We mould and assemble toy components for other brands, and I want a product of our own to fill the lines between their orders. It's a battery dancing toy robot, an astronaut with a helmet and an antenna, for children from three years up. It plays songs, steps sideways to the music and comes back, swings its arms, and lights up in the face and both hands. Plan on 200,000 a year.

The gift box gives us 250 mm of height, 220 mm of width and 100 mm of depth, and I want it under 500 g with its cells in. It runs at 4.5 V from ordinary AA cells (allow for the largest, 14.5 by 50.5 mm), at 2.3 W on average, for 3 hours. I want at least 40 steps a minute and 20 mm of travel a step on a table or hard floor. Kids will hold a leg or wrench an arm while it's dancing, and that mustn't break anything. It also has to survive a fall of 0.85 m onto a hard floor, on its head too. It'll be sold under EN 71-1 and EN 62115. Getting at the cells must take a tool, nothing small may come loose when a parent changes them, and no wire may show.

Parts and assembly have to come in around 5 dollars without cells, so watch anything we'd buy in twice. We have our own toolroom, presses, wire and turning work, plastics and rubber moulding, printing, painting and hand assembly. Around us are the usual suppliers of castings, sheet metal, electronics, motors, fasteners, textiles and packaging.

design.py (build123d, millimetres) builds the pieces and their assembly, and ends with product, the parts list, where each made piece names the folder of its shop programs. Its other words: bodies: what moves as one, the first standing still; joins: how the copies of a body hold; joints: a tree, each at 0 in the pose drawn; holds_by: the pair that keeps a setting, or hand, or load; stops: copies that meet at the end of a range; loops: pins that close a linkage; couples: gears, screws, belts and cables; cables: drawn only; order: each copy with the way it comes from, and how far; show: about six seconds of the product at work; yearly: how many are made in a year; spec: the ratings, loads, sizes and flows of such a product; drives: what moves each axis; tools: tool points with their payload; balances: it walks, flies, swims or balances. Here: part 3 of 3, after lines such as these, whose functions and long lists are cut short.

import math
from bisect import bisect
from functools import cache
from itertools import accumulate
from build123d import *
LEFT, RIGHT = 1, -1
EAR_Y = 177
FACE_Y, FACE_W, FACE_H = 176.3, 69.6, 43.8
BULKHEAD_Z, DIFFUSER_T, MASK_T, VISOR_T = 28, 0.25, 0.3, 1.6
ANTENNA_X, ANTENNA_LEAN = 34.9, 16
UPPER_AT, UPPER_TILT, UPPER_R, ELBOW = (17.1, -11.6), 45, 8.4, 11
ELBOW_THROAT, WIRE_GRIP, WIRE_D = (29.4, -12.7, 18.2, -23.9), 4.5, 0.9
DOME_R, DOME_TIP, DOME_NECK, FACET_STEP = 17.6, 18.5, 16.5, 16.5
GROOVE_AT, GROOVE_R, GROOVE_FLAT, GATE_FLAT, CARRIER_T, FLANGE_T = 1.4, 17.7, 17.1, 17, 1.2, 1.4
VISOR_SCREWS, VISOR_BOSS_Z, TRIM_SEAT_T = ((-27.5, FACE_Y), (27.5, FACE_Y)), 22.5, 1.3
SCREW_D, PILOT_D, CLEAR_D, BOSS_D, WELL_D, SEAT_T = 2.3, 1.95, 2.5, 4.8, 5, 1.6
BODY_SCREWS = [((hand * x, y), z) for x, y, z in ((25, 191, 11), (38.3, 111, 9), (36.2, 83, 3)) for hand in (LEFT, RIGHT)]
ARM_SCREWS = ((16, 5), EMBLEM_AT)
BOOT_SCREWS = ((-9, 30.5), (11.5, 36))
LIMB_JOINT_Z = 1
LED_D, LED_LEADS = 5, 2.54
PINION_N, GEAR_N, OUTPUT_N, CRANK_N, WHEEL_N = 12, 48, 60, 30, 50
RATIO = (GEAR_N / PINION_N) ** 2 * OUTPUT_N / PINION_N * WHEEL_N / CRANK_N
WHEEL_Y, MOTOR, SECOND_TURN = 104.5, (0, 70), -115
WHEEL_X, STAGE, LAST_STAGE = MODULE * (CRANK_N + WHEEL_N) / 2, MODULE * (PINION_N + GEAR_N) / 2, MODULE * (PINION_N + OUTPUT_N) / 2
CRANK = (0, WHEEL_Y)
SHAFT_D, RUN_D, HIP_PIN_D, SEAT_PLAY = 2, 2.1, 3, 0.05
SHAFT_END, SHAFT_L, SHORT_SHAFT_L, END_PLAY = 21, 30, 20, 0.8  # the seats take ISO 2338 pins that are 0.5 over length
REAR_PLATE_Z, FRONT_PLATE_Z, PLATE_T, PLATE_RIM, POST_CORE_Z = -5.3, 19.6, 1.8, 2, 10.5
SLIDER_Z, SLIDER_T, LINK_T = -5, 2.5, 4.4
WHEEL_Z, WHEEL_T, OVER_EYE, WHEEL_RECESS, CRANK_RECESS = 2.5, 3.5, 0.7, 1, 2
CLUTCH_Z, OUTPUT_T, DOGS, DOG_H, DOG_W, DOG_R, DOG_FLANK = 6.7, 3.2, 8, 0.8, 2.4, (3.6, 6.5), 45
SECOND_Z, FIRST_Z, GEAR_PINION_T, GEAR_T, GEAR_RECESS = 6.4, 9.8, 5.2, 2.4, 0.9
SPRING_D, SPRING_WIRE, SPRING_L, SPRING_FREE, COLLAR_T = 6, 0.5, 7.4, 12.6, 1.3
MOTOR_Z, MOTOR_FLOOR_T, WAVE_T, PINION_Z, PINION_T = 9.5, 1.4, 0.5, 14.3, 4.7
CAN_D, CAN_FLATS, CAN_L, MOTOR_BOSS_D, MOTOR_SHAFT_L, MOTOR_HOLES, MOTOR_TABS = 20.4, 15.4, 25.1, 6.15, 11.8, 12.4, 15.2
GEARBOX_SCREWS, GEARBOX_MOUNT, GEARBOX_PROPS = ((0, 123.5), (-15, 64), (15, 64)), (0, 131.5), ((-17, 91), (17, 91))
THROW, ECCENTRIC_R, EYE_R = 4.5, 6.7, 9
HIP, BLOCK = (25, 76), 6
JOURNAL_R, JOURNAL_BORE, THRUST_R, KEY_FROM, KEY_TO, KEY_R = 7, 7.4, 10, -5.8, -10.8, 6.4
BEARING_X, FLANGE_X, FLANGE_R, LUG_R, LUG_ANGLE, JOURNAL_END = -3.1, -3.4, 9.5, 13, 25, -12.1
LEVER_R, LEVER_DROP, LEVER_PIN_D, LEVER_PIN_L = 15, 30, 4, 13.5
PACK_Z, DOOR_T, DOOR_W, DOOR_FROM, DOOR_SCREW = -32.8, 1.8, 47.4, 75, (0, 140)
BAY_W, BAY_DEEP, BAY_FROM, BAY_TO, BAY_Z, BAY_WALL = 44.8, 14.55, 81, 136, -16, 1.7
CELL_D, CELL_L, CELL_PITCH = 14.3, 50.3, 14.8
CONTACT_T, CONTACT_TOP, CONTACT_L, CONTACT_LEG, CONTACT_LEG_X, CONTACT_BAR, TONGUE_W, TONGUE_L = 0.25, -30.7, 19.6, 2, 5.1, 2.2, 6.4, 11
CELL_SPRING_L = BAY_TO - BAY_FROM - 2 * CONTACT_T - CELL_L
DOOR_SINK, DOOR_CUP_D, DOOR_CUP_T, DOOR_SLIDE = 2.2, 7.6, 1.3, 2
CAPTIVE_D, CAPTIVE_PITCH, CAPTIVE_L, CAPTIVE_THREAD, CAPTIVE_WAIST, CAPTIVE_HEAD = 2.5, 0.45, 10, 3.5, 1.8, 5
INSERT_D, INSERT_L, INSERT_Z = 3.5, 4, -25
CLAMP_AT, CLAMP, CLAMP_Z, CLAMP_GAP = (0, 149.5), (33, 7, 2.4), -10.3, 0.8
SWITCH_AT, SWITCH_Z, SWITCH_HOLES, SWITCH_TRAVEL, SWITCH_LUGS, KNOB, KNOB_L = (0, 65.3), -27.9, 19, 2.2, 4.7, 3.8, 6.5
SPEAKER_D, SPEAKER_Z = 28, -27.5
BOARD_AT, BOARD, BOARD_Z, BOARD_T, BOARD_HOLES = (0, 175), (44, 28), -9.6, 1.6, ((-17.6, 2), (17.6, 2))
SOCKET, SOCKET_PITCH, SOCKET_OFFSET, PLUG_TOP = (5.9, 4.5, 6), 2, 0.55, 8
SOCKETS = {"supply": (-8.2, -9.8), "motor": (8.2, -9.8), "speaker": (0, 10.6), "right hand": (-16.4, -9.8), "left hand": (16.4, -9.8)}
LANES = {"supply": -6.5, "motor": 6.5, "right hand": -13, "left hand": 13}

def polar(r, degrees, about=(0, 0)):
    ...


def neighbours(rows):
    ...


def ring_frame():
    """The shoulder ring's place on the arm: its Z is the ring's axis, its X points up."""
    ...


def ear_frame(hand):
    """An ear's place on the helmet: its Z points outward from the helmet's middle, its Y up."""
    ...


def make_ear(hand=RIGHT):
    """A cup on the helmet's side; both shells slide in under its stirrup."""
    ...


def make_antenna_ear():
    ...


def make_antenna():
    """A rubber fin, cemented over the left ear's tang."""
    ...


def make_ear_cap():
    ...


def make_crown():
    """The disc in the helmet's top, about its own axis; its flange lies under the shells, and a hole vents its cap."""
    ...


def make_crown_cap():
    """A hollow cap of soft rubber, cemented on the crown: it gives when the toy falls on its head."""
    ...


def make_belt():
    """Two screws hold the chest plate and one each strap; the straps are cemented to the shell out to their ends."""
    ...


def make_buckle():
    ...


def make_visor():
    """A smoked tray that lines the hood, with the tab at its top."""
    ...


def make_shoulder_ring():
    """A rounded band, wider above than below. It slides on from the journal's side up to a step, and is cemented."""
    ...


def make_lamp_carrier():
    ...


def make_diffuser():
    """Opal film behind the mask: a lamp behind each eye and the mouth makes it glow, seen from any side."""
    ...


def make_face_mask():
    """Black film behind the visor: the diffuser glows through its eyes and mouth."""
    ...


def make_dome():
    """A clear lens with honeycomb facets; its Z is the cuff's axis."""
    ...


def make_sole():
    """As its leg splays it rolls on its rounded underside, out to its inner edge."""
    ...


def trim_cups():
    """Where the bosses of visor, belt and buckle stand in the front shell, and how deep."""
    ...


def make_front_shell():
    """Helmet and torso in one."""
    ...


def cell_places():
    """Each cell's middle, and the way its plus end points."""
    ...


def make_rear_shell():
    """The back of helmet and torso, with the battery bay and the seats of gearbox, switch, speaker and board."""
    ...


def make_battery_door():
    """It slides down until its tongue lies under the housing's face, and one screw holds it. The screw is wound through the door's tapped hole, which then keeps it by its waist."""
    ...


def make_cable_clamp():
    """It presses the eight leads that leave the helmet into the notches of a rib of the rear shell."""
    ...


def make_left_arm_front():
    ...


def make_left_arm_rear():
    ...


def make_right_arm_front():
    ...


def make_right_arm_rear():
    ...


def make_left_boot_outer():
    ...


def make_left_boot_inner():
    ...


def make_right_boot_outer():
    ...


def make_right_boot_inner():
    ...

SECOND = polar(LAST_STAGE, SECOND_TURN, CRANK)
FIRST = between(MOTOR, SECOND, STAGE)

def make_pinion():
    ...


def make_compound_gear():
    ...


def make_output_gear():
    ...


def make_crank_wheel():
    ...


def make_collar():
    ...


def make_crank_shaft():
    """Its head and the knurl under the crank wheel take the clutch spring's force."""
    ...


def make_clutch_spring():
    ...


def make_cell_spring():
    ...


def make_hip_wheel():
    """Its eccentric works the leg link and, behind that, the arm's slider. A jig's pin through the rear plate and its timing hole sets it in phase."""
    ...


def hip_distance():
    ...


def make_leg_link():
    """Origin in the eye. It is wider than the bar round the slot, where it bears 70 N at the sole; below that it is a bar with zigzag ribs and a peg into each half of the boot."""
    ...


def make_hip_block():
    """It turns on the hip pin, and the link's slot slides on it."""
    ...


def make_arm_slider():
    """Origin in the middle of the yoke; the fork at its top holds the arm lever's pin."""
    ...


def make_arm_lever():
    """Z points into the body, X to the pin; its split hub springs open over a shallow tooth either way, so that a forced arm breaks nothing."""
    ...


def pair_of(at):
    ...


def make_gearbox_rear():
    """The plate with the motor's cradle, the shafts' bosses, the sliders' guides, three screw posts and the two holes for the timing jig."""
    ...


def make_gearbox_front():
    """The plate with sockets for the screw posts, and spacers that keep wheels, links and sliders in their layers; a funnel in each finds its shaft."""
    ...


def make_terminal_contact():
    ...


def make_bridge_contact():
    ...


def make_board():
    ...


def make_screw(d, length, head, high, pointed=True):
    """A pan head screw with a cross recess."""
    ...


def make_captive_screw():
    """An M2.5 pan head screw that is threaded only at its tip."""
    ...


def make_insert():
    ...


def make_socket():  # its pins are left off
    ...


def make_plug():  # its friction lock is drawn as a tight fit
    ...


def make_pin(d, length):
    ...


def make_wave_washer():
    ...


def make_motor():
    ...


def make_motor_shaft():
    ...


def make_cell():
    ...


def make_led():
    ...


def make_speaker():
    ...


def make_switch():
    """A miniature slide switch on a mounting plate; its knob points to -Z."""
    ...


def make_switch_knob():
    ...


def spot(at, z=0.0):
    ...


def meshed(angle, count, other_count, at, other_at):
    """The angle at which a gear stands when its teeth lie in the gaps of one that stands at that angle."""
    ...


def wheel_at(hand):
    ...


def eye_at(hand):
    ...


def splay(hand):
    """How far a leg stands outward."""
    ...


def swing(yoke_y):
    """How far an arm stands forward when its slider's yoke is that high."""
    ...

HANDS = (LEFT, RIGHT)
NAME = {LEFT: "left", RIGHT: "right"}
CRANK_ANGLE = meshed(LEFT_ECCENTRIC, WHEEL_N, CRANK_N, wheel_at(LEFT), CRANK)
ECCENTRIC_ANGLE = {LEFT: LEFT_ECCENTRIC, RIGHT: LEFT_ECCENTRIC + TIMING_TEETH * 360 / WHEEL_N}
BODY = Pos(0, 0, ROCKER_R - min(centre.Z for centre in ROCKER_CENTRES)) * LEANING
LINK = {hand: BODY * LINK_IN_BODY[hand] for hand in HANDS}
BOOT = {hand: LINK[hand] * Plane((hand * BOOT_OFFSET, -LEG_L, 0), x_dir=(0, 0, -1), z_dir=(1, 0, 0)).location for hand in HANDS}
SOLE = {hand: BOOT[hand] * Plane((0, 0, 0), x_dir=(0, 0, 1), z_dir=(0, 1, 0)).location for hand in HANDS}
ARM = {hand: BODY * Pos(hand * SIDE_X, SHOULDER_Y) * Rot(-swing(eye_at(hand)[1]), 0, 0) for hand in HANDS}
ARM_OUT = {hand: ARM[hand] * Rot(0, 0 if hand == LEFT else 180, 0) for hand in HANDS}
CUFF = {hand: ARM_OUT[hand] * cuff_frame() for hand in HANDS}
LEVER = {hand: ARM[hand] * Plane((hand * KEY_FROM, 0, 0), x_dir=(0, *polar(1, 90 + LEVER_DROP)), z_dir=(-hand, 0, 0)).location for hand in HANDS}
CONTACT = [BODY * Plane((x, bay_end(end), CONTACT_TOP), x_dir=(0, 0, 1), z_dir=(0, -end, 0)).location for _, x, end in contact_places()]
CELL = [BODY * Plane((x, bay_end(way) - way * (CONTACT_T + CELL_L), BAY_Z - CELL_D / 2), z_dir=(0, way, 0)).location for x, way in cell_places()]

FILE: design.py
SOCKET_AT = {pair: BODY * spot(BOARD_AT, BOARD_Z + BOARD_T) * spot(at) for pair, at in SOCKETS.items()}
SECOND_ANGLE = meshed(CRANK_ANGLE, OUTPUT_N, PINION_N, CRANK, SECOND)
FIRST_ANGLE = meshed(SECOND_ANGLE, GEAR_N, PINION_N, SECOND, FIRST)
PINION_ANGLE = meshed(FIRST_ANGLE, GEAR_N, PINION_N, FIRST, MOTOR)
SPRING_Z = CLUTCH_Z + OUTPUT_T
FROM_BEHIND = Rot(180, 0, 0)

if __name__ == "__main__":
    cap, ring, dome, carrier, led, lever = make_ear_cap(), make_shoulder_ring(), make_dome(), make_lamp_carrier(), make_led(), make_arm_lever()
    link, block, sole, slider, wheel, gear = make_leg_link(), make_hip_block(), make_sole(), make_arm_slider(), make_hip_wheel(), make_compound_gear()
    terminal, bridge, cell, long_shaft, hip_pin = make_terminal_contact(), make_bridge_contact(), make_cell(), make_pin(SHAFT_D, SHAFT_L), make_pin(HIP_PIN_D, SHAFT_L)
    screw, short_screw = make_screw(SCREW_D, 8, 4.4, 1.9), make_screw(SCREW_D, 6, 4.4, 1.9)
    switch_screw, motor_screw, washer, cell_spring = make_screw(1.7, 4, 3.2, 1.4), make_screw(2, 4, 4, 1.6, pointed=False), make_wave_washer(), make_cell_spring()
    socket, plug = make_socket(), make_plug()
    assembly = Compound(children=[
        BODY * make_rear_shell(),  # Rear shell-1
        BODY * make_front_shell(),  # Front shell-1
        BODY * Pos(0, FACE_Y, BULKHEAD_Z) * make_diffuser(),  # Diffuser-1
        BODY * Pos(0, FACE_Y, BULKHEAD_Z + DIFFUSER_T) * make_face_mask(),  # Face mask-1
        BODY * make_visor(),  # Visor-1
        BODY * make_belt(),  # Belt-1
        BODY * make_buckle(),  # Buckle-1
        BODY * Rot(-90, 0, 0) * make_crown(),  # Crown-1
        BODY * Rot(-90, 0, 0) * make_crown_cap(),  # Crown cap-1
        BODY * ear_frame(LEFT) * make_antenna_ear(),  # Antenna ear-1
        BODY * ear_frame(LEFT) * make_antenna(),  # Antenna-1
        BODY * ear_frame(RIGHT) * make_ear(),  # Ear-1
        *[BODY * ear_frame(hand) * cap for hand in HANDS],  # Ear cap
        BODY * make_battery_door(),  # Battery door-1
        *[place * terminal for place in CONTACT[:2]],  # Terminal contact
        *[place * bridge for place in CONTACT[2:]],  # Bridge contact
        *[place * cell for place in CELL],  # Cell
        *[place * Pos(0, 0, -CELL_SPRING_L) * cell_spring for place in CELL],  # Cell spring
        BODY * spot(CLAMP_AT, CLAMP_Z) * make_cable_clamp(),  # Cable clamp-1
        BODY * spot(SWITCH_AT, SWITCH_Z) * make_switch(),  # Switch-1
        BODY * spot(SWITCH_AT, SWITCH_Z) * Pos(SWITCH_TRAVEL / 2, 0) * make_switch_knob(),  # Switch knob-1
        BODY * Pos(0, EAR_Y, SPEAKER_Z) * Rot(0, 0, 180) * make_speaker(),  # Speaker-1
        BODY * spot(BOARD_AT, BOARD_Z) * make_board(),  # Board-1
        *[place * socket for place in SOCKET_AT.values()],  # Socket
        *[place * plug for place in SOCKET_AT.values()],  # Plug
        BODY * make_gearbox_rear(),  # Gearbox rear-1
        BODY * make_gearbox_front(),  # Gearbox front-1
        BODY * spot(MOTOR, MOTOR_Z) * make_motor(),  # Motor-1
        BODY * spot(MOTOR, MOTOR_Z) * make_motor_shaft(),  # Motor shaft-1
        BODY * spot(MOTOR, PINION_Z) * Rot(0, 0, PINION_ANGLE) * make_pinion(),  # Pinion-1
        BODY * spot(FIRST, FIRST_Z) * Rot(0, 0, FIRST_ANGLE) * gear,  # Compound gear-1
        BODY * spot(SECOND, SECOND_Z) * Rot(0, 0, SECOND_ANGLE) * gear,  # Compound gear-2
        BODY * spot(CRANK, CLUTCH_Z) * Rot(0, 0, CRANK_ANGLE) * make_output_gear(),  # Output gear-1
        BODY * spot(CRANK) * Rot(0, 0, CRANK_ANGLE) * make_crank_wheel(),  # Crank wheel-1
        BODY * spot(CRANK, SPRING_Z) * make_clutch_spring(),  # Clutch spring-1
        BODY * spot(CRANK, SPRING_Z + SPRING_L) * make_collar(),  # Collar-1
        BODY * spot(CRANK) * make_crank_shaft(),  # Crank shaft-1
        *[BODY * spot(at, SHAFT_END - SHAFT_L) * long_shaft for at in (SECOND, *map(wheel_at, HANDS))],  # Shaft
        BODY * spot(FIRST, SHAFT_END - SHORT_SHAFT_L) * make_pin(SHAFT_D, SHORT_SHAFT_L),  # Short shaft-1
        *[BODY * spot(at, SHAFT_END - SHAFT_L) * hip_pin for at in pair_of(HIP)],  # Hip pin
        *[BODY * spot(wheel_at(hand)) * Rot(0, 0, ECCENTRIC_ANGLE[hand]) * wheel for hand in HANDS],  # Hip wheel
        *[BODY * Pos(hand * HIP[0], HIP[1]) * Rot(0, 0, hand * splay(hand)) * block for hand in HANDS],  # Hip block
        *[LINK[hand] * link for hand in HANDS],  # Leg link
        BOOT[LEFT] * make_left_boot_outer(),  # Left boot outer-1
        BOOT[LEFT] * make_left_boot_inner(),  # Left boot inner-1
        BOOT[RIGHT] * make_right_boot_outer(),  # Right boot outer-1
        BOOT[RIGHT] * make_right_boot_inner(),  # Right boot inner-1
        *[SOLE[hand] * sole for hand in HANDS],  # Sole
        *[BODY * Pos(hand * WHEEL_X, eye_at(hand)[1]) * slider for hand in HANDS],  # Arm slider
        *[LEVER[hand] * lever for hand in HANDS],  # Arm lever
        ARM[LEFT] * make_left_arm_front(),  # Left arm front-1
        ARM[LEFT] * make_left_arm_rear(),  # Left arm rear-1
        ARM[RIGHT] * make_right_arm_front(),  # Right arm front-1
        ARM[RIGHT] * make_right_arm_rear(),  # Right arm rear-1
        *[ARM_OUT[hand] * ring_frame() * ring for hand in HANDS],  # Shoulder ring
        *[CUFF[hand] * dome for hand in HANDS],  # Dome
        *[CUFF[hand] * carrier for hand in HANDS],  # Lamp carrier

        *[CUFF[hand] * Pos(0, 0, GROOVE_AT - 1) * led for hand in HANDS],  # Hand LED
        *[BODY * spot(at, z - SEAT_T) * FROM_BEHIND * screw for at, z in BODY_SCREWS],  # Body screw
        *[ARM[hand] * Pos(hand * x, y, LIMB_JOINT_Z - SEAT_T) * FROM_BEHIND * screw for hand in HANDS for x, y in ARM_SCREWS],  # Arm screw
        *[BOOT[hand] * spot(at, hand * (LIMB_JOINT_Z - SEAT_T)) * Rot(90 + 90 * hand, 0, 0) * screw for hand in HANDS for at in BOOT_SCREWS],  # Boot screw
        *[BODY * spot(at, FRONT_PLATE_Z + PLATE_T) * screw for at in GEARBOX_SCREWS],  # Gearbox screw
        BODY * spot(GEARBOX_MOUNT, REAR_PLATE_Z) * screw,  # Mount screw-1
        *[BODY * spot(BOARD_AT, BOARD_Z + BOARD_T) * spot(at) * screw for at in BOARD_HOLES],  # Board screw
        BODY * spot(DOOR_SCREW, PACK_Z + DOOR_SINK) * FROM_BEHIND * make_captive_screw(),  # Door screw-1
        BODY * spot(DOOR_SCREW, INSERT_Z) * FROM_BEHIND * make_insert(),  # Door insert-1
        BODY * spot(CLAMP_AT, CLAMP_Z + CLAMP[2]) * screw,  # Clamp screw-1
        *[BODY * spot(at, z - TRIM_SEAT_T) * FROM_BEHIND * short_screw for at, z in trim_cups()],  # Trim screw
        *[BODY * spot(at, SWITCH_Z + 0.5) * switch_screw for at in pair_of((SWITCH_HOLES / 2, SWITCH_AT[1]))],  # Switch screw
        *[BODY * spot(at, MOTOR_Z + MOTOR_FLOOR_T) * washer for at in pair_of((MOTOR_HOLES / 2, MOTOR[1]))],  # Wave washer
        *[BODY * spot(at, MOTOR_Z + MOTOR_FLOOR_T + WAVE_T) * motor_screw for at in pair_of((MOTOR_HOLES / 2, MOTOR[1]))],  # Motor screw
    ])


# ---------------------------------------------------------------- product

CREAM, BLUE, ORANGE, WHITE = "#ece7d6 plastic", "#123f66 plastic", "#fa6a12 plastic", "#f2f0e6 plastic"
MOTOR_NAME, SWITCH_NAME = "DC motor size 130, wound for 3 V, 6000 rpm at 0.38 A, knurled shaft, 2 x M2", "miniature slide switch SPDT with mounting ears, 6 A 28 V DC"
NUMBER = {LEFT: 1, RIGHT: 2}
SPRUNG_CONTACTS = {"Cell spring-1": "Bridge contact-2", "Cell spring-2": "Bridge contact-1", "Cell spring-3": "Terminal contact-2"}


def point(place, *at):
    return [round(v, 3) for v in (place * Pos(*at)).position]


def way_of(place, *way):
    return [round(v, 5) for v in (place * Pos(*way)).position - place.position]


FORWARD, BACKWARD, UPWARD, LEFTWARD = (way_of(BODY, *way) for way in ((0, 0, 1), (0, 0, -1), (0, 1, 0), (1, 0, 0)))


def made(material, finish, *names, **words):
    return {name: {"folder": name.lower().replace(" ", "_"), "material": material, "finish": finish, **words} for name in names}


def copies(name, *numbers):
    return [f"{name}-{n}" for n in numbers]


def limb(hand, *parts):
    return [f"{NAME[hand].capitalize()} {part}-1" for part in parts]


def own(hand, *names):
    return [f"{name}-{NUMBER[hand]}" for name in names]


def two_of(hand, name):
    return copies(name, 2 * NUMBER[hand] - 1, 2 * NUMBER[hand])


def shaft_joint(name, at, z):
    return {"name": name, "type": "hinge", "on": "torso", "moves": name, "at": point(BODY, *at, z), "axis": FORWARD}


def limb_joints(hand):
    """Hip swing 1 to 19 degrees outward, leg lift 9, shoulder 4 degrees back to 32 forward: the eccentric sets them all."""
    name, pin, yoke_y = NAME[hand], (hand * HIP[0], HIP[1]), eye_at(hand)[1]
    mean, half = math.degrees(math.atan2(HIP[0] - WHEEL_X, WHEEL_Y - HIP[1])), math.degrees(math.asin(THROW / hip_distance()))
    about = lambda now, *ends: [round(end - now, 2) for end in ends]
    return [
        shaft_joint(f"{name} hip wheel", wheel_at(hand), WHEEL_Z),
        {"name": f"{name} hip", "type": "hinge", "on": "torso", "moves": f"{name} hip block", "at": point(BODY, *pin), "axis": way_of(BODY, 0, 0, hand), "range": about(splay(hand), mean - half, mean + half)},
        {"name": f"{name} leg lift", "type": "slide", "on": f"{name} hip block", "moves": f"{name} leg", "at": point(BODY, *pin), "axis": way_of(LINK[hand], 0, 1, 0),
         "range": about(math.dist(eye_at(hand), pin), hip_distance() - THROW, hip_distance() + THROW)},
        {"name": f"{name} slider", "type": "slide", "on": "torso", "moves": f"{name} slider", "at": point(BODY, hand * WHEEL_X, 122, SLIDER_Z + SLIDER_T / 2), "axis": UPWARD, "range": about(yoke_y, WHEEL_Y - THROW, WHEEL_Y + THROW)},
        {"name": f"{name} shoulder", "type": "hinge", "on": "torso", "moves": f"{name} arm", "at": point(ARM[hand], -hand, 0, 0), "axis": way_of(BODY, -1, 0, 0),
         "range": about(swing(yoke_y), swing(WHEEL_Y - THROW), swing(WHEEL_Y + THROW))},
    ]


def limb_loops(hand):
    name = NAME[hand]
    return [
        {"between": [f"{name} leg", f"{name} hip wheel"], "at": point(LINK[hand], 0, 0, 0), "axis": FORWARD},
        {"between": [f"{name} slider", f"{name} hip wheel"], "type": "slot", "at": point(BODY, *eye_at(hand), SLIDER_Z + SLIDER_T / 2), "axis": FORWARD, "along": LEFTWARD},
        {"between": [f"{name} slider", f"{name} arm"], "type": "slot", "at": point(LEVER[hand], LEVER_R, 0, KEY_FROM - KEY_TO + LEVER_PIN_L - 2), "axis": LEFTWARD, "along": FORWARD},
    ]


def wire(colour, *stops):
    """A 28 AWG lead through (body, point) stops."""
    ways = [(Vector(*b[1]) - Vector(*a[1])).normalized() for a, _, b in neighbours(stops)]
    return {"d": WIRE_D, "finish": f"{colour} plastic", "through": [[body, at, [round(v, 3) for v in way]] for (body, at), way in zip(stops, ways)]}


def in_torso(*points):
    return [("torso", point(BODY, *p)) for p in points]


def from_plug(pair, pole):
    """Out of a plug and over the board's nearer edge."""
    x, y = SOCKETS[pair]
    x, way = x + pole * SOCKET_PITCH / 2, math.copysign(1, y)
    y, top, past = BOARD_AT[1] + y + SOCKET_OFFSET, BOARD_Z + BOARD_T + PLUG_TOP, BOARD_AT[1] + way * (BOARD[1] / 2 + 3)
    return in_torso((x, y, top), (x, y + way * 0.2, top + 1.5), (x, (y + past) / 2, top + 4.5), (x, past, top + 0.5), (x, past + way * 0.2, BOARD_Z + 3))


def through_clamp(pair, pole):
    """From a plug to below the cable clamp."""
    x, z = LANES[pair] + pole * (WIRE_D / 2 + 0.03), CLAMP_Z - CLAMP_GAP / 2
    return from_plug(pair, pole) + in_torso((x, CLAMP_AT[1] + 4.5, z - 0.3), (x, CLAMP_AT[1], z), (x, CLAMP_AT[1] - 4.5, z - 0.2))


def hand_lead(hand, pole):
    arm, z = f"{NAME[hand]} arm", pole * LED_LEADS / 2
    inside = [(JOURNAL_END + 1, 0), (-5, 0), (0, 0), (6, -1), (12, -6.5), *(polar(WIRE_GRIP + k, -UPPER_TILT, UPPER_AT) for k in (-4, 0, 4)), (26, -22), (26.8, -33), (27.6, -39)]
    body = in_torso((hand * 15 + pole, 140.3, -8 + z), (hand * 20.5, 138.8, -2 + z), (hand * 26.5, 137.6, z), (hand * 29.8, 133.2, z))
    limb_stops = [(arm, point(ARM[hand], hand * u, v, z)) for u, v in inside]
    lead = [(arm, point(CUFF[hand], hand * z, 4, GROOVE_AT - 5.2)), (arm, point(CUFF[hand], 0, z, GROOVE_AT - 4))]
    return wire("red" if pole < 0 else "black", *through_clamp(f"{NAME[hand]} hand", pole), *body, *limb_stops, *lead)


def behind_gearbox(x, *heights):
    return in_torso(*((x, y, -11.8) for y in heights))


TAB_Z, PIN_Z, MOTOR_TAB_Z = CONTACT_TOP + CONTACT_L - 0.8, SWITCH_Z + 8.4, MOTOR_Z - CAN_L - 1.4


def put(names, way=None, travel=60, **words):
    return {"put": [names] if isinstance(names, str) else names, **({"from": way, "travel": travel} if way else {}), **words}


def arm_steps(hand):
    name, (front, rear) = NAME[hand], limb(hand, "arm front", "arm rear")
    ahead, behind = way_of(ARM[hand], 0, 0, 1), way_of(ARM[hand], 0, 0, -1)
    return {"group": f"{name} arm", "steps": [
        put(rear),
        {"group": f"{name} lamp", "steps": [put(own(hand, "Lamp carrier")), put(own(hand, "Hand LED"), way_of(CUFF[hand], 0, 0, -1), 15), put(own(hand, "Dome"), way_of(CUFF[hand], 0, 0, 1), 15)]},
        put(f"@{name} lamp", ahead, 40), put(front, ahead, 40), put(two_of(hand, "Arm screw"), behind, 35),
        put(own(hand, "Shoulder ring"), way_of(ARM_OUT[hand] * ring_frame(), 0, 0, -1), 30), put(own(hand, "Arm lever"), way_of(ARM[hand], -hand, 0, 0), 15)]}


def leg_steps(hand):
    outer, inner = limb(hand, "boot outer", "boot inner")
    inward = way_of(LINK[hand], -hand, 0, 0)
    return {"group": f"{NAME[hand]} leg", "steps": [
        put(outer), put(own(hand, "Leg link"), inward, 25), put(inner, inward, 30), put(two_of(hand, "Boot screw"), inward, 40), put(own(hand, "Sole"), way_of(LINK[hand], 0, -1, 0), 20)]}


def ear_steps(hand, ear, *more):
    return {"group": f"{NAME[hand]} ear", "steps": [put(ear), put(own(hand, "Ear cap"), way_of(BODY, hand, 0, 0), 10), *more]}


product = {
    "name": "Dancing astronaut toy robot",
    "yearly": 200000,
    "pieces": {
        **made("ABS", CREAM, "Front shell", "Rear shell"),
        **made("ABS", CREAM, "Battery door", threads=[{"male": False, "d": CAPTIVE_D, "pitch": CAPTIVE_PITCH, "from": [*DOOR_SCREW, PACK_Z + DOOR_SINK], "to": [*DOOR_SCREW, PACK_Z + DOOR_SINK + DOOR_CUP_T]}]),
        **made("ABS", BLUE, "Ear", "Antenna ear", *(f"{hand} {part}" for hand in ("Left", "Right") for part in ("arm front", "arm rear", "boot outer", "boot inner"))),
        **made("ABS", ORANGE, "Belt", "Buckle", "Crown", "Ear cap", "Shoulder ring", "Leg link", "Sole"),
        **made("ABS", WHITE, "Gearbox front", "Gearbox rear", "Lamp carrier", "Cable clamp"),
        **made("rubber", ORANGE, "Crown cap"),
        **made("rubber", BLUE, "Antenna"),
        **made("acetal (POM)", WHITE, "Pinion", "Compound gear", "Output gear", "Crank wheel", "Collar", "Hip wheel", "Hip block", "Arm slider", "Arm lever"),
        **made("PC", "#050506 plastic", "Visor"),
        **made("PC", "clear", "Dome"),
        **made("PET", "black plastic", "Face mask"),
        **made("PET", "white plastic", "Diffuser"),
        **made("phosphor bronze", "nickel", "Terminal contact", "Bridge contact"),  # plain plates: the cell springs give the force
        **made("spring steel", "spring steel", "Clutch spring"),
        **made("spring steel", "nickel", "Cell spring"),
        **made("stainless steel 304", "steel", "Crank shaft"),
        **made("FR4", "green plastic", "Board"),
        "Motor": {"bought": MOTOR_NAME, "finish": "zinc steel", "material": "steel", "grams": 23,
                  "threads": [{"male": False, "d": 2, "pitch": 0.4, "from": [x, 0, 0], "to": [x, 0, -3]} for x, _ in pair_of((MOTOR_HOLES / 2, 0))]},
        "Motor shaft": {"bought": MOTOR_NAME, "finish": "steel", "material": "steel", "grams": 0.9},  # its knurl is drawn plain
        "Switch": {"bought": SWITCH_NAME, "finish": "zinc steel", "material": "steel", "grams": 2},
        "Switch knob": {"bought": SWITCH_NAME, "finish": "black plastic", "material": "PA6", "grams": 0.2},
        "Speaker": {"bought": "speaker 28 mm, 8 ohm 0.5 W", "finish": "black plastic", "material": "ABS", "grams": 6},
        "Hand LED": {"bought": "LED 5", "finish": "clear"},  # colour-cycling, with its own chip
        "Socket": {"bought": "JST PH socket B2B-PH-K, 2 poles, 2 A", "finish": WHITE, "material": "PA6", "grams": 0.15},
        "Plug": {"bought": "JST PH plug PHR-2 with crimp contacts, 2 A", "finish": WHITE, "material": "PA6", "grams": 0.1},
        "Cell": {"bought": "CELL AA", "grams": 23},
        "Wave washer": {"bought": "DIN137 M2"},
        "Shaft": {"bought": f"ISO2338 {SHAFT_D}x{SHAFT_L}"},
        "Short shaft": {"bought": f"ISO2338 {SHAFT_D}x{SHORT_SHAFT_L}"},
        "Hip pin": {"bought": f"ISO2338 {HIP_PIN_D}x{SHAFT_L}"},
        **{f"{use} screw": {"bought": "TAPPING 2.3x8"} for use in ("Body", "Arm", "Boot", "Gearbox", "Mount", "Board", "Clamp")},
        "Door screw": {"bought": f"captive pan head screw M{CAPTIVE_D}x{CAPTIVE_L} with waisted shank", "finish": "zinc steel", "material": "steel", "grams": 0.5,
                       "threads": [{"male": True, "d": CAPTIVE_D, "pitch": CAPTIVE_PITCH, "from": [0, 0, CAPTIVE_THREAD - CAPTIVE_L], "to": [0, 0, -CAPTIVE_L]}]},
        "Door insert": {"bought": f"INSERT M{CAPTIVE_D}x{INSERT_L}"},
        "Trim screw": {"bought": "TAPPING 2.3x6"},
        "Switch screw": {"bought": "TAPPING 1.7x4"},
        "Motor screw": {"bought": "ISO7045 M2x4"},
    },
    "bodies": {
        "torso": ["Rear shell-1", "Front shell-1"],
        "motor": ["Motor shaft-1", "Pinion-1"],
        "first gear": ["Compound gear-1"],
        "second gear": ["Compound gear-2"],
        "crank": ["Crank shaft-1", "Crank wheel-1", "Output gear-1", "Clutch spring-1", "Collar-1"],
        "switch": ["Switch knob-1"],
        **{f"{NAME[hand]} {body}": parts for hand in HANDS for body, parts in {
            "hip wheel": own(hand, "Hip wheel"),
            "hip block": own(hand, "Hip block"),
            "leg": own(hand, "Leg link", "Sole") + limb(hand, "boot outer", "boot inner") + two_of(hand, "Boot screw"),
            "slider": own(hand, "Arm slider"),
            "arm": limb(hand, "arm front", "arm rear") + own(hand, "Shoulder ring", "Dome", "Lamp carrier", "Hand LED", "Arm lever") + two_of(hand, "Arm screw"),
        }.items()},
    },
    "joins": [
        ["Pinion-1", "Motor shaft-1", "press"], ["Crank wheel-1", "Crank shaft-1", "press"],  # both on knurls
        *([spring, strip, "solder"] for spring, strip in SPRUNG_CONTACTS.items()),
        ["Crown cap-1", "Crown-1", "glue"], ["Antenna-1", "Antenna ear-1", "glue"],
        ["Ear cap-1", "Antenna ear-1", "glue"], ["Ear cap-2", "Ear-1", "glue"], ["Speaker-1", "Rear shell-1", "glue"], ["Belt-1", "Front shell-1", "glue"],
        ["Door insert-1", "Rear shell-1", "press"],  # set in hot
        *(join for n in range(1, len(SOCKETS) + 1) for join in ([f"Socket-{n}", "Board-1", "solder"], [f"Plug-{n}", f"Socket-{n}", "press"])),
        *([contact_copy, "Rear shell-1", "snap"] for contact_copy in copies("Terminal contact", 1, 2) + copies("Bridge contact", 1, 2)),
        *([*own(hand, "Hand LED", "Lamp carrier"), "glue"] for hand in HANDS),
        *([*own(hand, "Sole"), half, how] for hand in HANDS for how in ("glue", "snap") for half in limb(hand, "boot outer", "boot inner")),  # the hooks hold it while the cement on its ribs sets
        *([*own(hand, name), half, how] for hand in HANDS for name, how in (("Shoulder ring", "glue"), ("Arm lever", "snap")) for half in limb(hand, "arm front", "arm rear")),
    ],
    "joints": [
        shaft_joint("crank", CRANK, WHEEL_Z), shaft_joint("second gear", SECOND, SECOND_Z + 3), shaft_joint("first gear", FIRST, FIRST_Z + 3), shaft_joint("motor", MOTOR, MOTOR_Z),
        *limb_joints(LEFT), *limb_joints(RIGHT),
        {"name": "switch", "type": "slide", "on": "torso", "moves": "switch", "at": point(BODY, *SWITCH_AT, SWITCH_Z), "axis": way_of(BODY, -1, 0, 0), "range": [0, SWITCH_TRAVEL], "holds_by": ["Switch knob-1", "Switch-1"]},  # 0 is off
    ],
    "stops": [{"joint": "switch", "at": end, "between": ["Switch knob-1", "Switch-1"]} for end in (0, SWITCH_TRAVEL)],
    "loops": limb_loops(LEFT) + limb_loops(RIGHT),
    "couples": [
        {"follows": "crank", "drive": "left hip wheel", "ratio": -WHEEL_N / CRANK_N, "between": ["Crank wheel-1", "Hip wheel-1"]},
        {"follows": "right hip wheel", "drive": "crank", "ratio": -CRANK_N / WHEEL_N, "between": ["Hip wheel-2", "Crank wheel-1"]},
        {"follows": "second gear", "drive": "crank", "ratio": -OUTPUT_N / PINION_N, "between": ["Compound gear-2", "Output gear-1"]},
        {"follows": "first gear", "drive": "second gear", "ratio": -GEAR_N / PINION_N, "between": ["Compound gear-1", "Compound gear-2"]},
        {"follows": "motor", "drive": "first gear", "ratio": -GEAR_N / PINION_N, "between": ["Pinion-1", "Compound gear-1"]},
    ],
    # one turn of a hip wheel is one step. 1 mN m at 6000 rpm through 133:1 at 60%, against 35 mN m at the hardest point of a step (47 on a floor that grips); the clutch caps the peak
    "drives": [{"joint": "left hip wheel", "by": ["Motor-1", "Motor shaft-1"], "rated": 0.08, "peak": 0.105, "speed": 6000 * 6 / RATIO, "brake": False}],
    "tools": [{"on": own(hand, "Dome")[0], "at": point(CUFF[hand], 0, 0, DOME_TIP), "payload_kg": 0} for hand in HANDS],
    "balances": True,
    # One rail: 4.5 V from three AA cells, 0.5 A mean, 0.7 A with all on, 1.1 A with the motor stalled (1.5 A on cells run down to 3 V), through the resettable fuse F1 and the polarity guard Q2.
    # The switch, the only stop, breaks its plus lead. Each pair ends in a keyed plug on the board's front.
    # Motor: bridge driver U2, which throttles it to 3 V, red and black pair. Speaker: voice chip U1 through amplifier U3, white pair. Hand LEDs: Q1, a pair through each shoulder. Three face LEDs: Q1, on the board.
    "cables": [
        wire("red", *in_torso((-CELL_PITCH + CONTACT_LEG_X, BAY_FROM, TAB_Z), (-12.5, 77, -12), (-13.5, 71, -16), (-10.5, 66, -19.8), (-SWITCH_LUGS, SWITCH_AT[1], PIN_Z))),
        wire("red", *through_clamp("supply", -1), *behind_gearbox(-7, 136, 120, 100), *behind_gearbox(-6.5, 88), *in_torso((-7.3, 80.5, -10.3), (-13.5, 75.5, -10.5), (-15.8, 68, -15), (-11, 63, -18.8), (-4, 62.7, -19.6), (0, SWITCH_AT[1] - 0.8, PIN_Z))),
        wire("black", *through_clamp("supply", 1), *in_torso((-2, 141.5, -12.6), (3, 140.5, -13.4), (8, 139.3, -13.2), (CELL_PITCH - CONTACT_LEG_X, BAY_TO, TAB_Z))),
        wire("red", *through_clamp("motor", -1), *behind_gearbox(6.9, 136, 128), *behind_gearbox(5, 110, 92), *in_torso((0.5, 84, -11), (-5, 79.6, -11), (-10, 75.6, -13.2), (-11.3, 71.8, -16.6), (-MOTOR_TABS / 2, MOTOR[1], MOTOR_TAB_Z))),
        wire("black", *through_clamp("motor", 1), *behind_gearbox(7.9, 136, 128), *behind_gearbox(6.5, 110, 88), *in_torso((8, 80, -11.8), (11.3, 75.4, -13.8), (11.3, 71.6, -16.8), (MOTOR_TABS / 2, MOTOR[1], MOTOR_TAB_Z))),
        *(wire("white", *from_plug("speaker", pole), *in_torso((pole * 2.5, EAR_Y + 12.5, -17), (pole * 3, EAR_Y + 10.8, SPEAKER_Z + 3))) for pole in (-1, 1)),
        *(hand_lead(hand, pole) for hand in HANDS for pole in (-1, 1)),
    ],
    "order": [
        put("Rear shell-1"), put("Door insert-1", BACKWARD, 15),
        put("Terminal contact-1", BACKWARD, 30),
        *(step for (spring, strip), (_, way) in zip(SPRUNG_CONTACTS.items(), cell_places())
          for step in ({"group": f"sprung {strip}", "steps": [put(strip), put(spring, way_of(BODY, 0, way, 0), 5)]}, put(f"@sprung {strip}", BACKWARD, 30))),
        put(["Switch-1", "Switch knob-1"], FORWARD, 45), put(copies("Switch screw", 1, 2), FORWARD, 45),
        put("Speaker-1", FORWARD, 40), {"group": "board", "steps": [put("Board-1"), put(copies("Socket", 1, 2, 3, 4, 5), FORWARD, 10)]}, put("@board", FORWARD, 25), put(copies("Board screw", 1, 2), FORWARD, 25),
        {"group": "gearbox", "steps": [
            put("Gearbox rear-1"),
            put(["Motor-1", "Motor shaft-1"], BACKWARD, 35), put(copies("Wave washer", 1, 2), FORWARD, 15), put(copies("Motor screw", 1, 2), FORWARD, 20), put("Pinion-1", FORWARD, 12),
            put(copies("Shaft", 1, 2, 3) + ["Short shaft-1"] + copies("Hip pin", 1, 2), FORWARD, 35),
            put(copies("Arm slider", 1, 2), FORWARD, 35), put(copies("Hip block", 1, 2), FORWARD, 30),
            *(step for hand in HANDS for step in (leg_steps(hand), put(f"@{NAME[hand]} leg", FORWARD, 90))),
            put(copies("Hip wheel", 1, 2), FORWARD, 35),  # onto the timing jig's pins, which stay until the plates are screwed
            {"group": "clutch", "steps": [put("Crank shaft-1"), put("Collar-1", BACKWARD, 30), put("Clutch spring-1", BACKWARD, 28), put("Output gear-1", BACKWARD, 24), put("Crank wheel-1", BACKWARD, 20)]},
            put("@clutch", FORWARD, 40), put("Compound gear-2", FORWARD, 22), put("Compound gear-1", FORWARD, 20),
            put("Gearbox front-1", FORWARD, 35), put(copies("Gearbox screw", 1, 2, 3), FORWARD, 20)]},
        put("@gearbox", FORWARD, 70), put("Mount screw-1", FORWARD, 40),
        *(step for hand in HANDS for step in (arm_steps(hand), put(f"@{NAME[hand]} arm", FORWARD, 70))),
        put(copies("Plug", 1, 2, 3, 4, 5), FORWARD, 20), put("Cable clamp-1", FORWARD, 30), put("Clamp screw-1", FORWARD, 30),
        ear_steps(LEFT, "Antenna ear-1", put("Antenna-1", way_of(BODY * ear_frame(LEFT) * Rot(0, 0, -ANTENNA_LEAN), 0, 1, 0), 15)), put("@left ear", FORWARD, 40),
        ear_steps(RIGHT, "Ear-1"), put("@right ear", FORWARD, 40),
        {"group": "crown", "steps": [put("Crown-1"), put("Crown cap-1", UPWARD, 25)]}, put("@crown", FORWARD, 40),
        {"group": "front", "steps": [
            put("Front shell-1"), put("Diffuser-1", FORWARD, 25), put("Face mask-1", FORWARD, 25), put("Visor-1", FORWARD, 30), put("Belt-1", FORWARD, 50), put("Buckle-1", FORWARD, 20), put(copies("Trim screw", 1, 2, 3, 4, 5, 6, 7), BACKWARD, 50)]},
        put("@front", FORWARD, 80), put(copies("Body screw", 1, 2, 3, 4, 5, 6), BACKWARD, 50),
        put(copies("Cell", 1, 2, 3), BACKWARD, 25),
        put("Battery door-1", path=[way_of(BODY, 0, DOOR_SLIDE, 0), way_of(BODY, 0, 0, -10)]), put("Door screw-1", BACKWARD, 15),
    ],
    "show": [{"move": {"switch": SWITCH_TRAVEL}, "seconds": 0.2}, {"light": True, "seconds": 0.4}, {"move": {"left hip wheel": -720}, "seconds": 2.7, "steady": True},
             {"light": True, "seconds": 0.3}, {"move": {"left hip wheel": 0}, "seconds": 2.7, "steady": True}],
    "spec": {"size": [199, 85, 229], "grams": 470, "volts": 4.5, "watts": 2.3, "run_hours": 3},
}
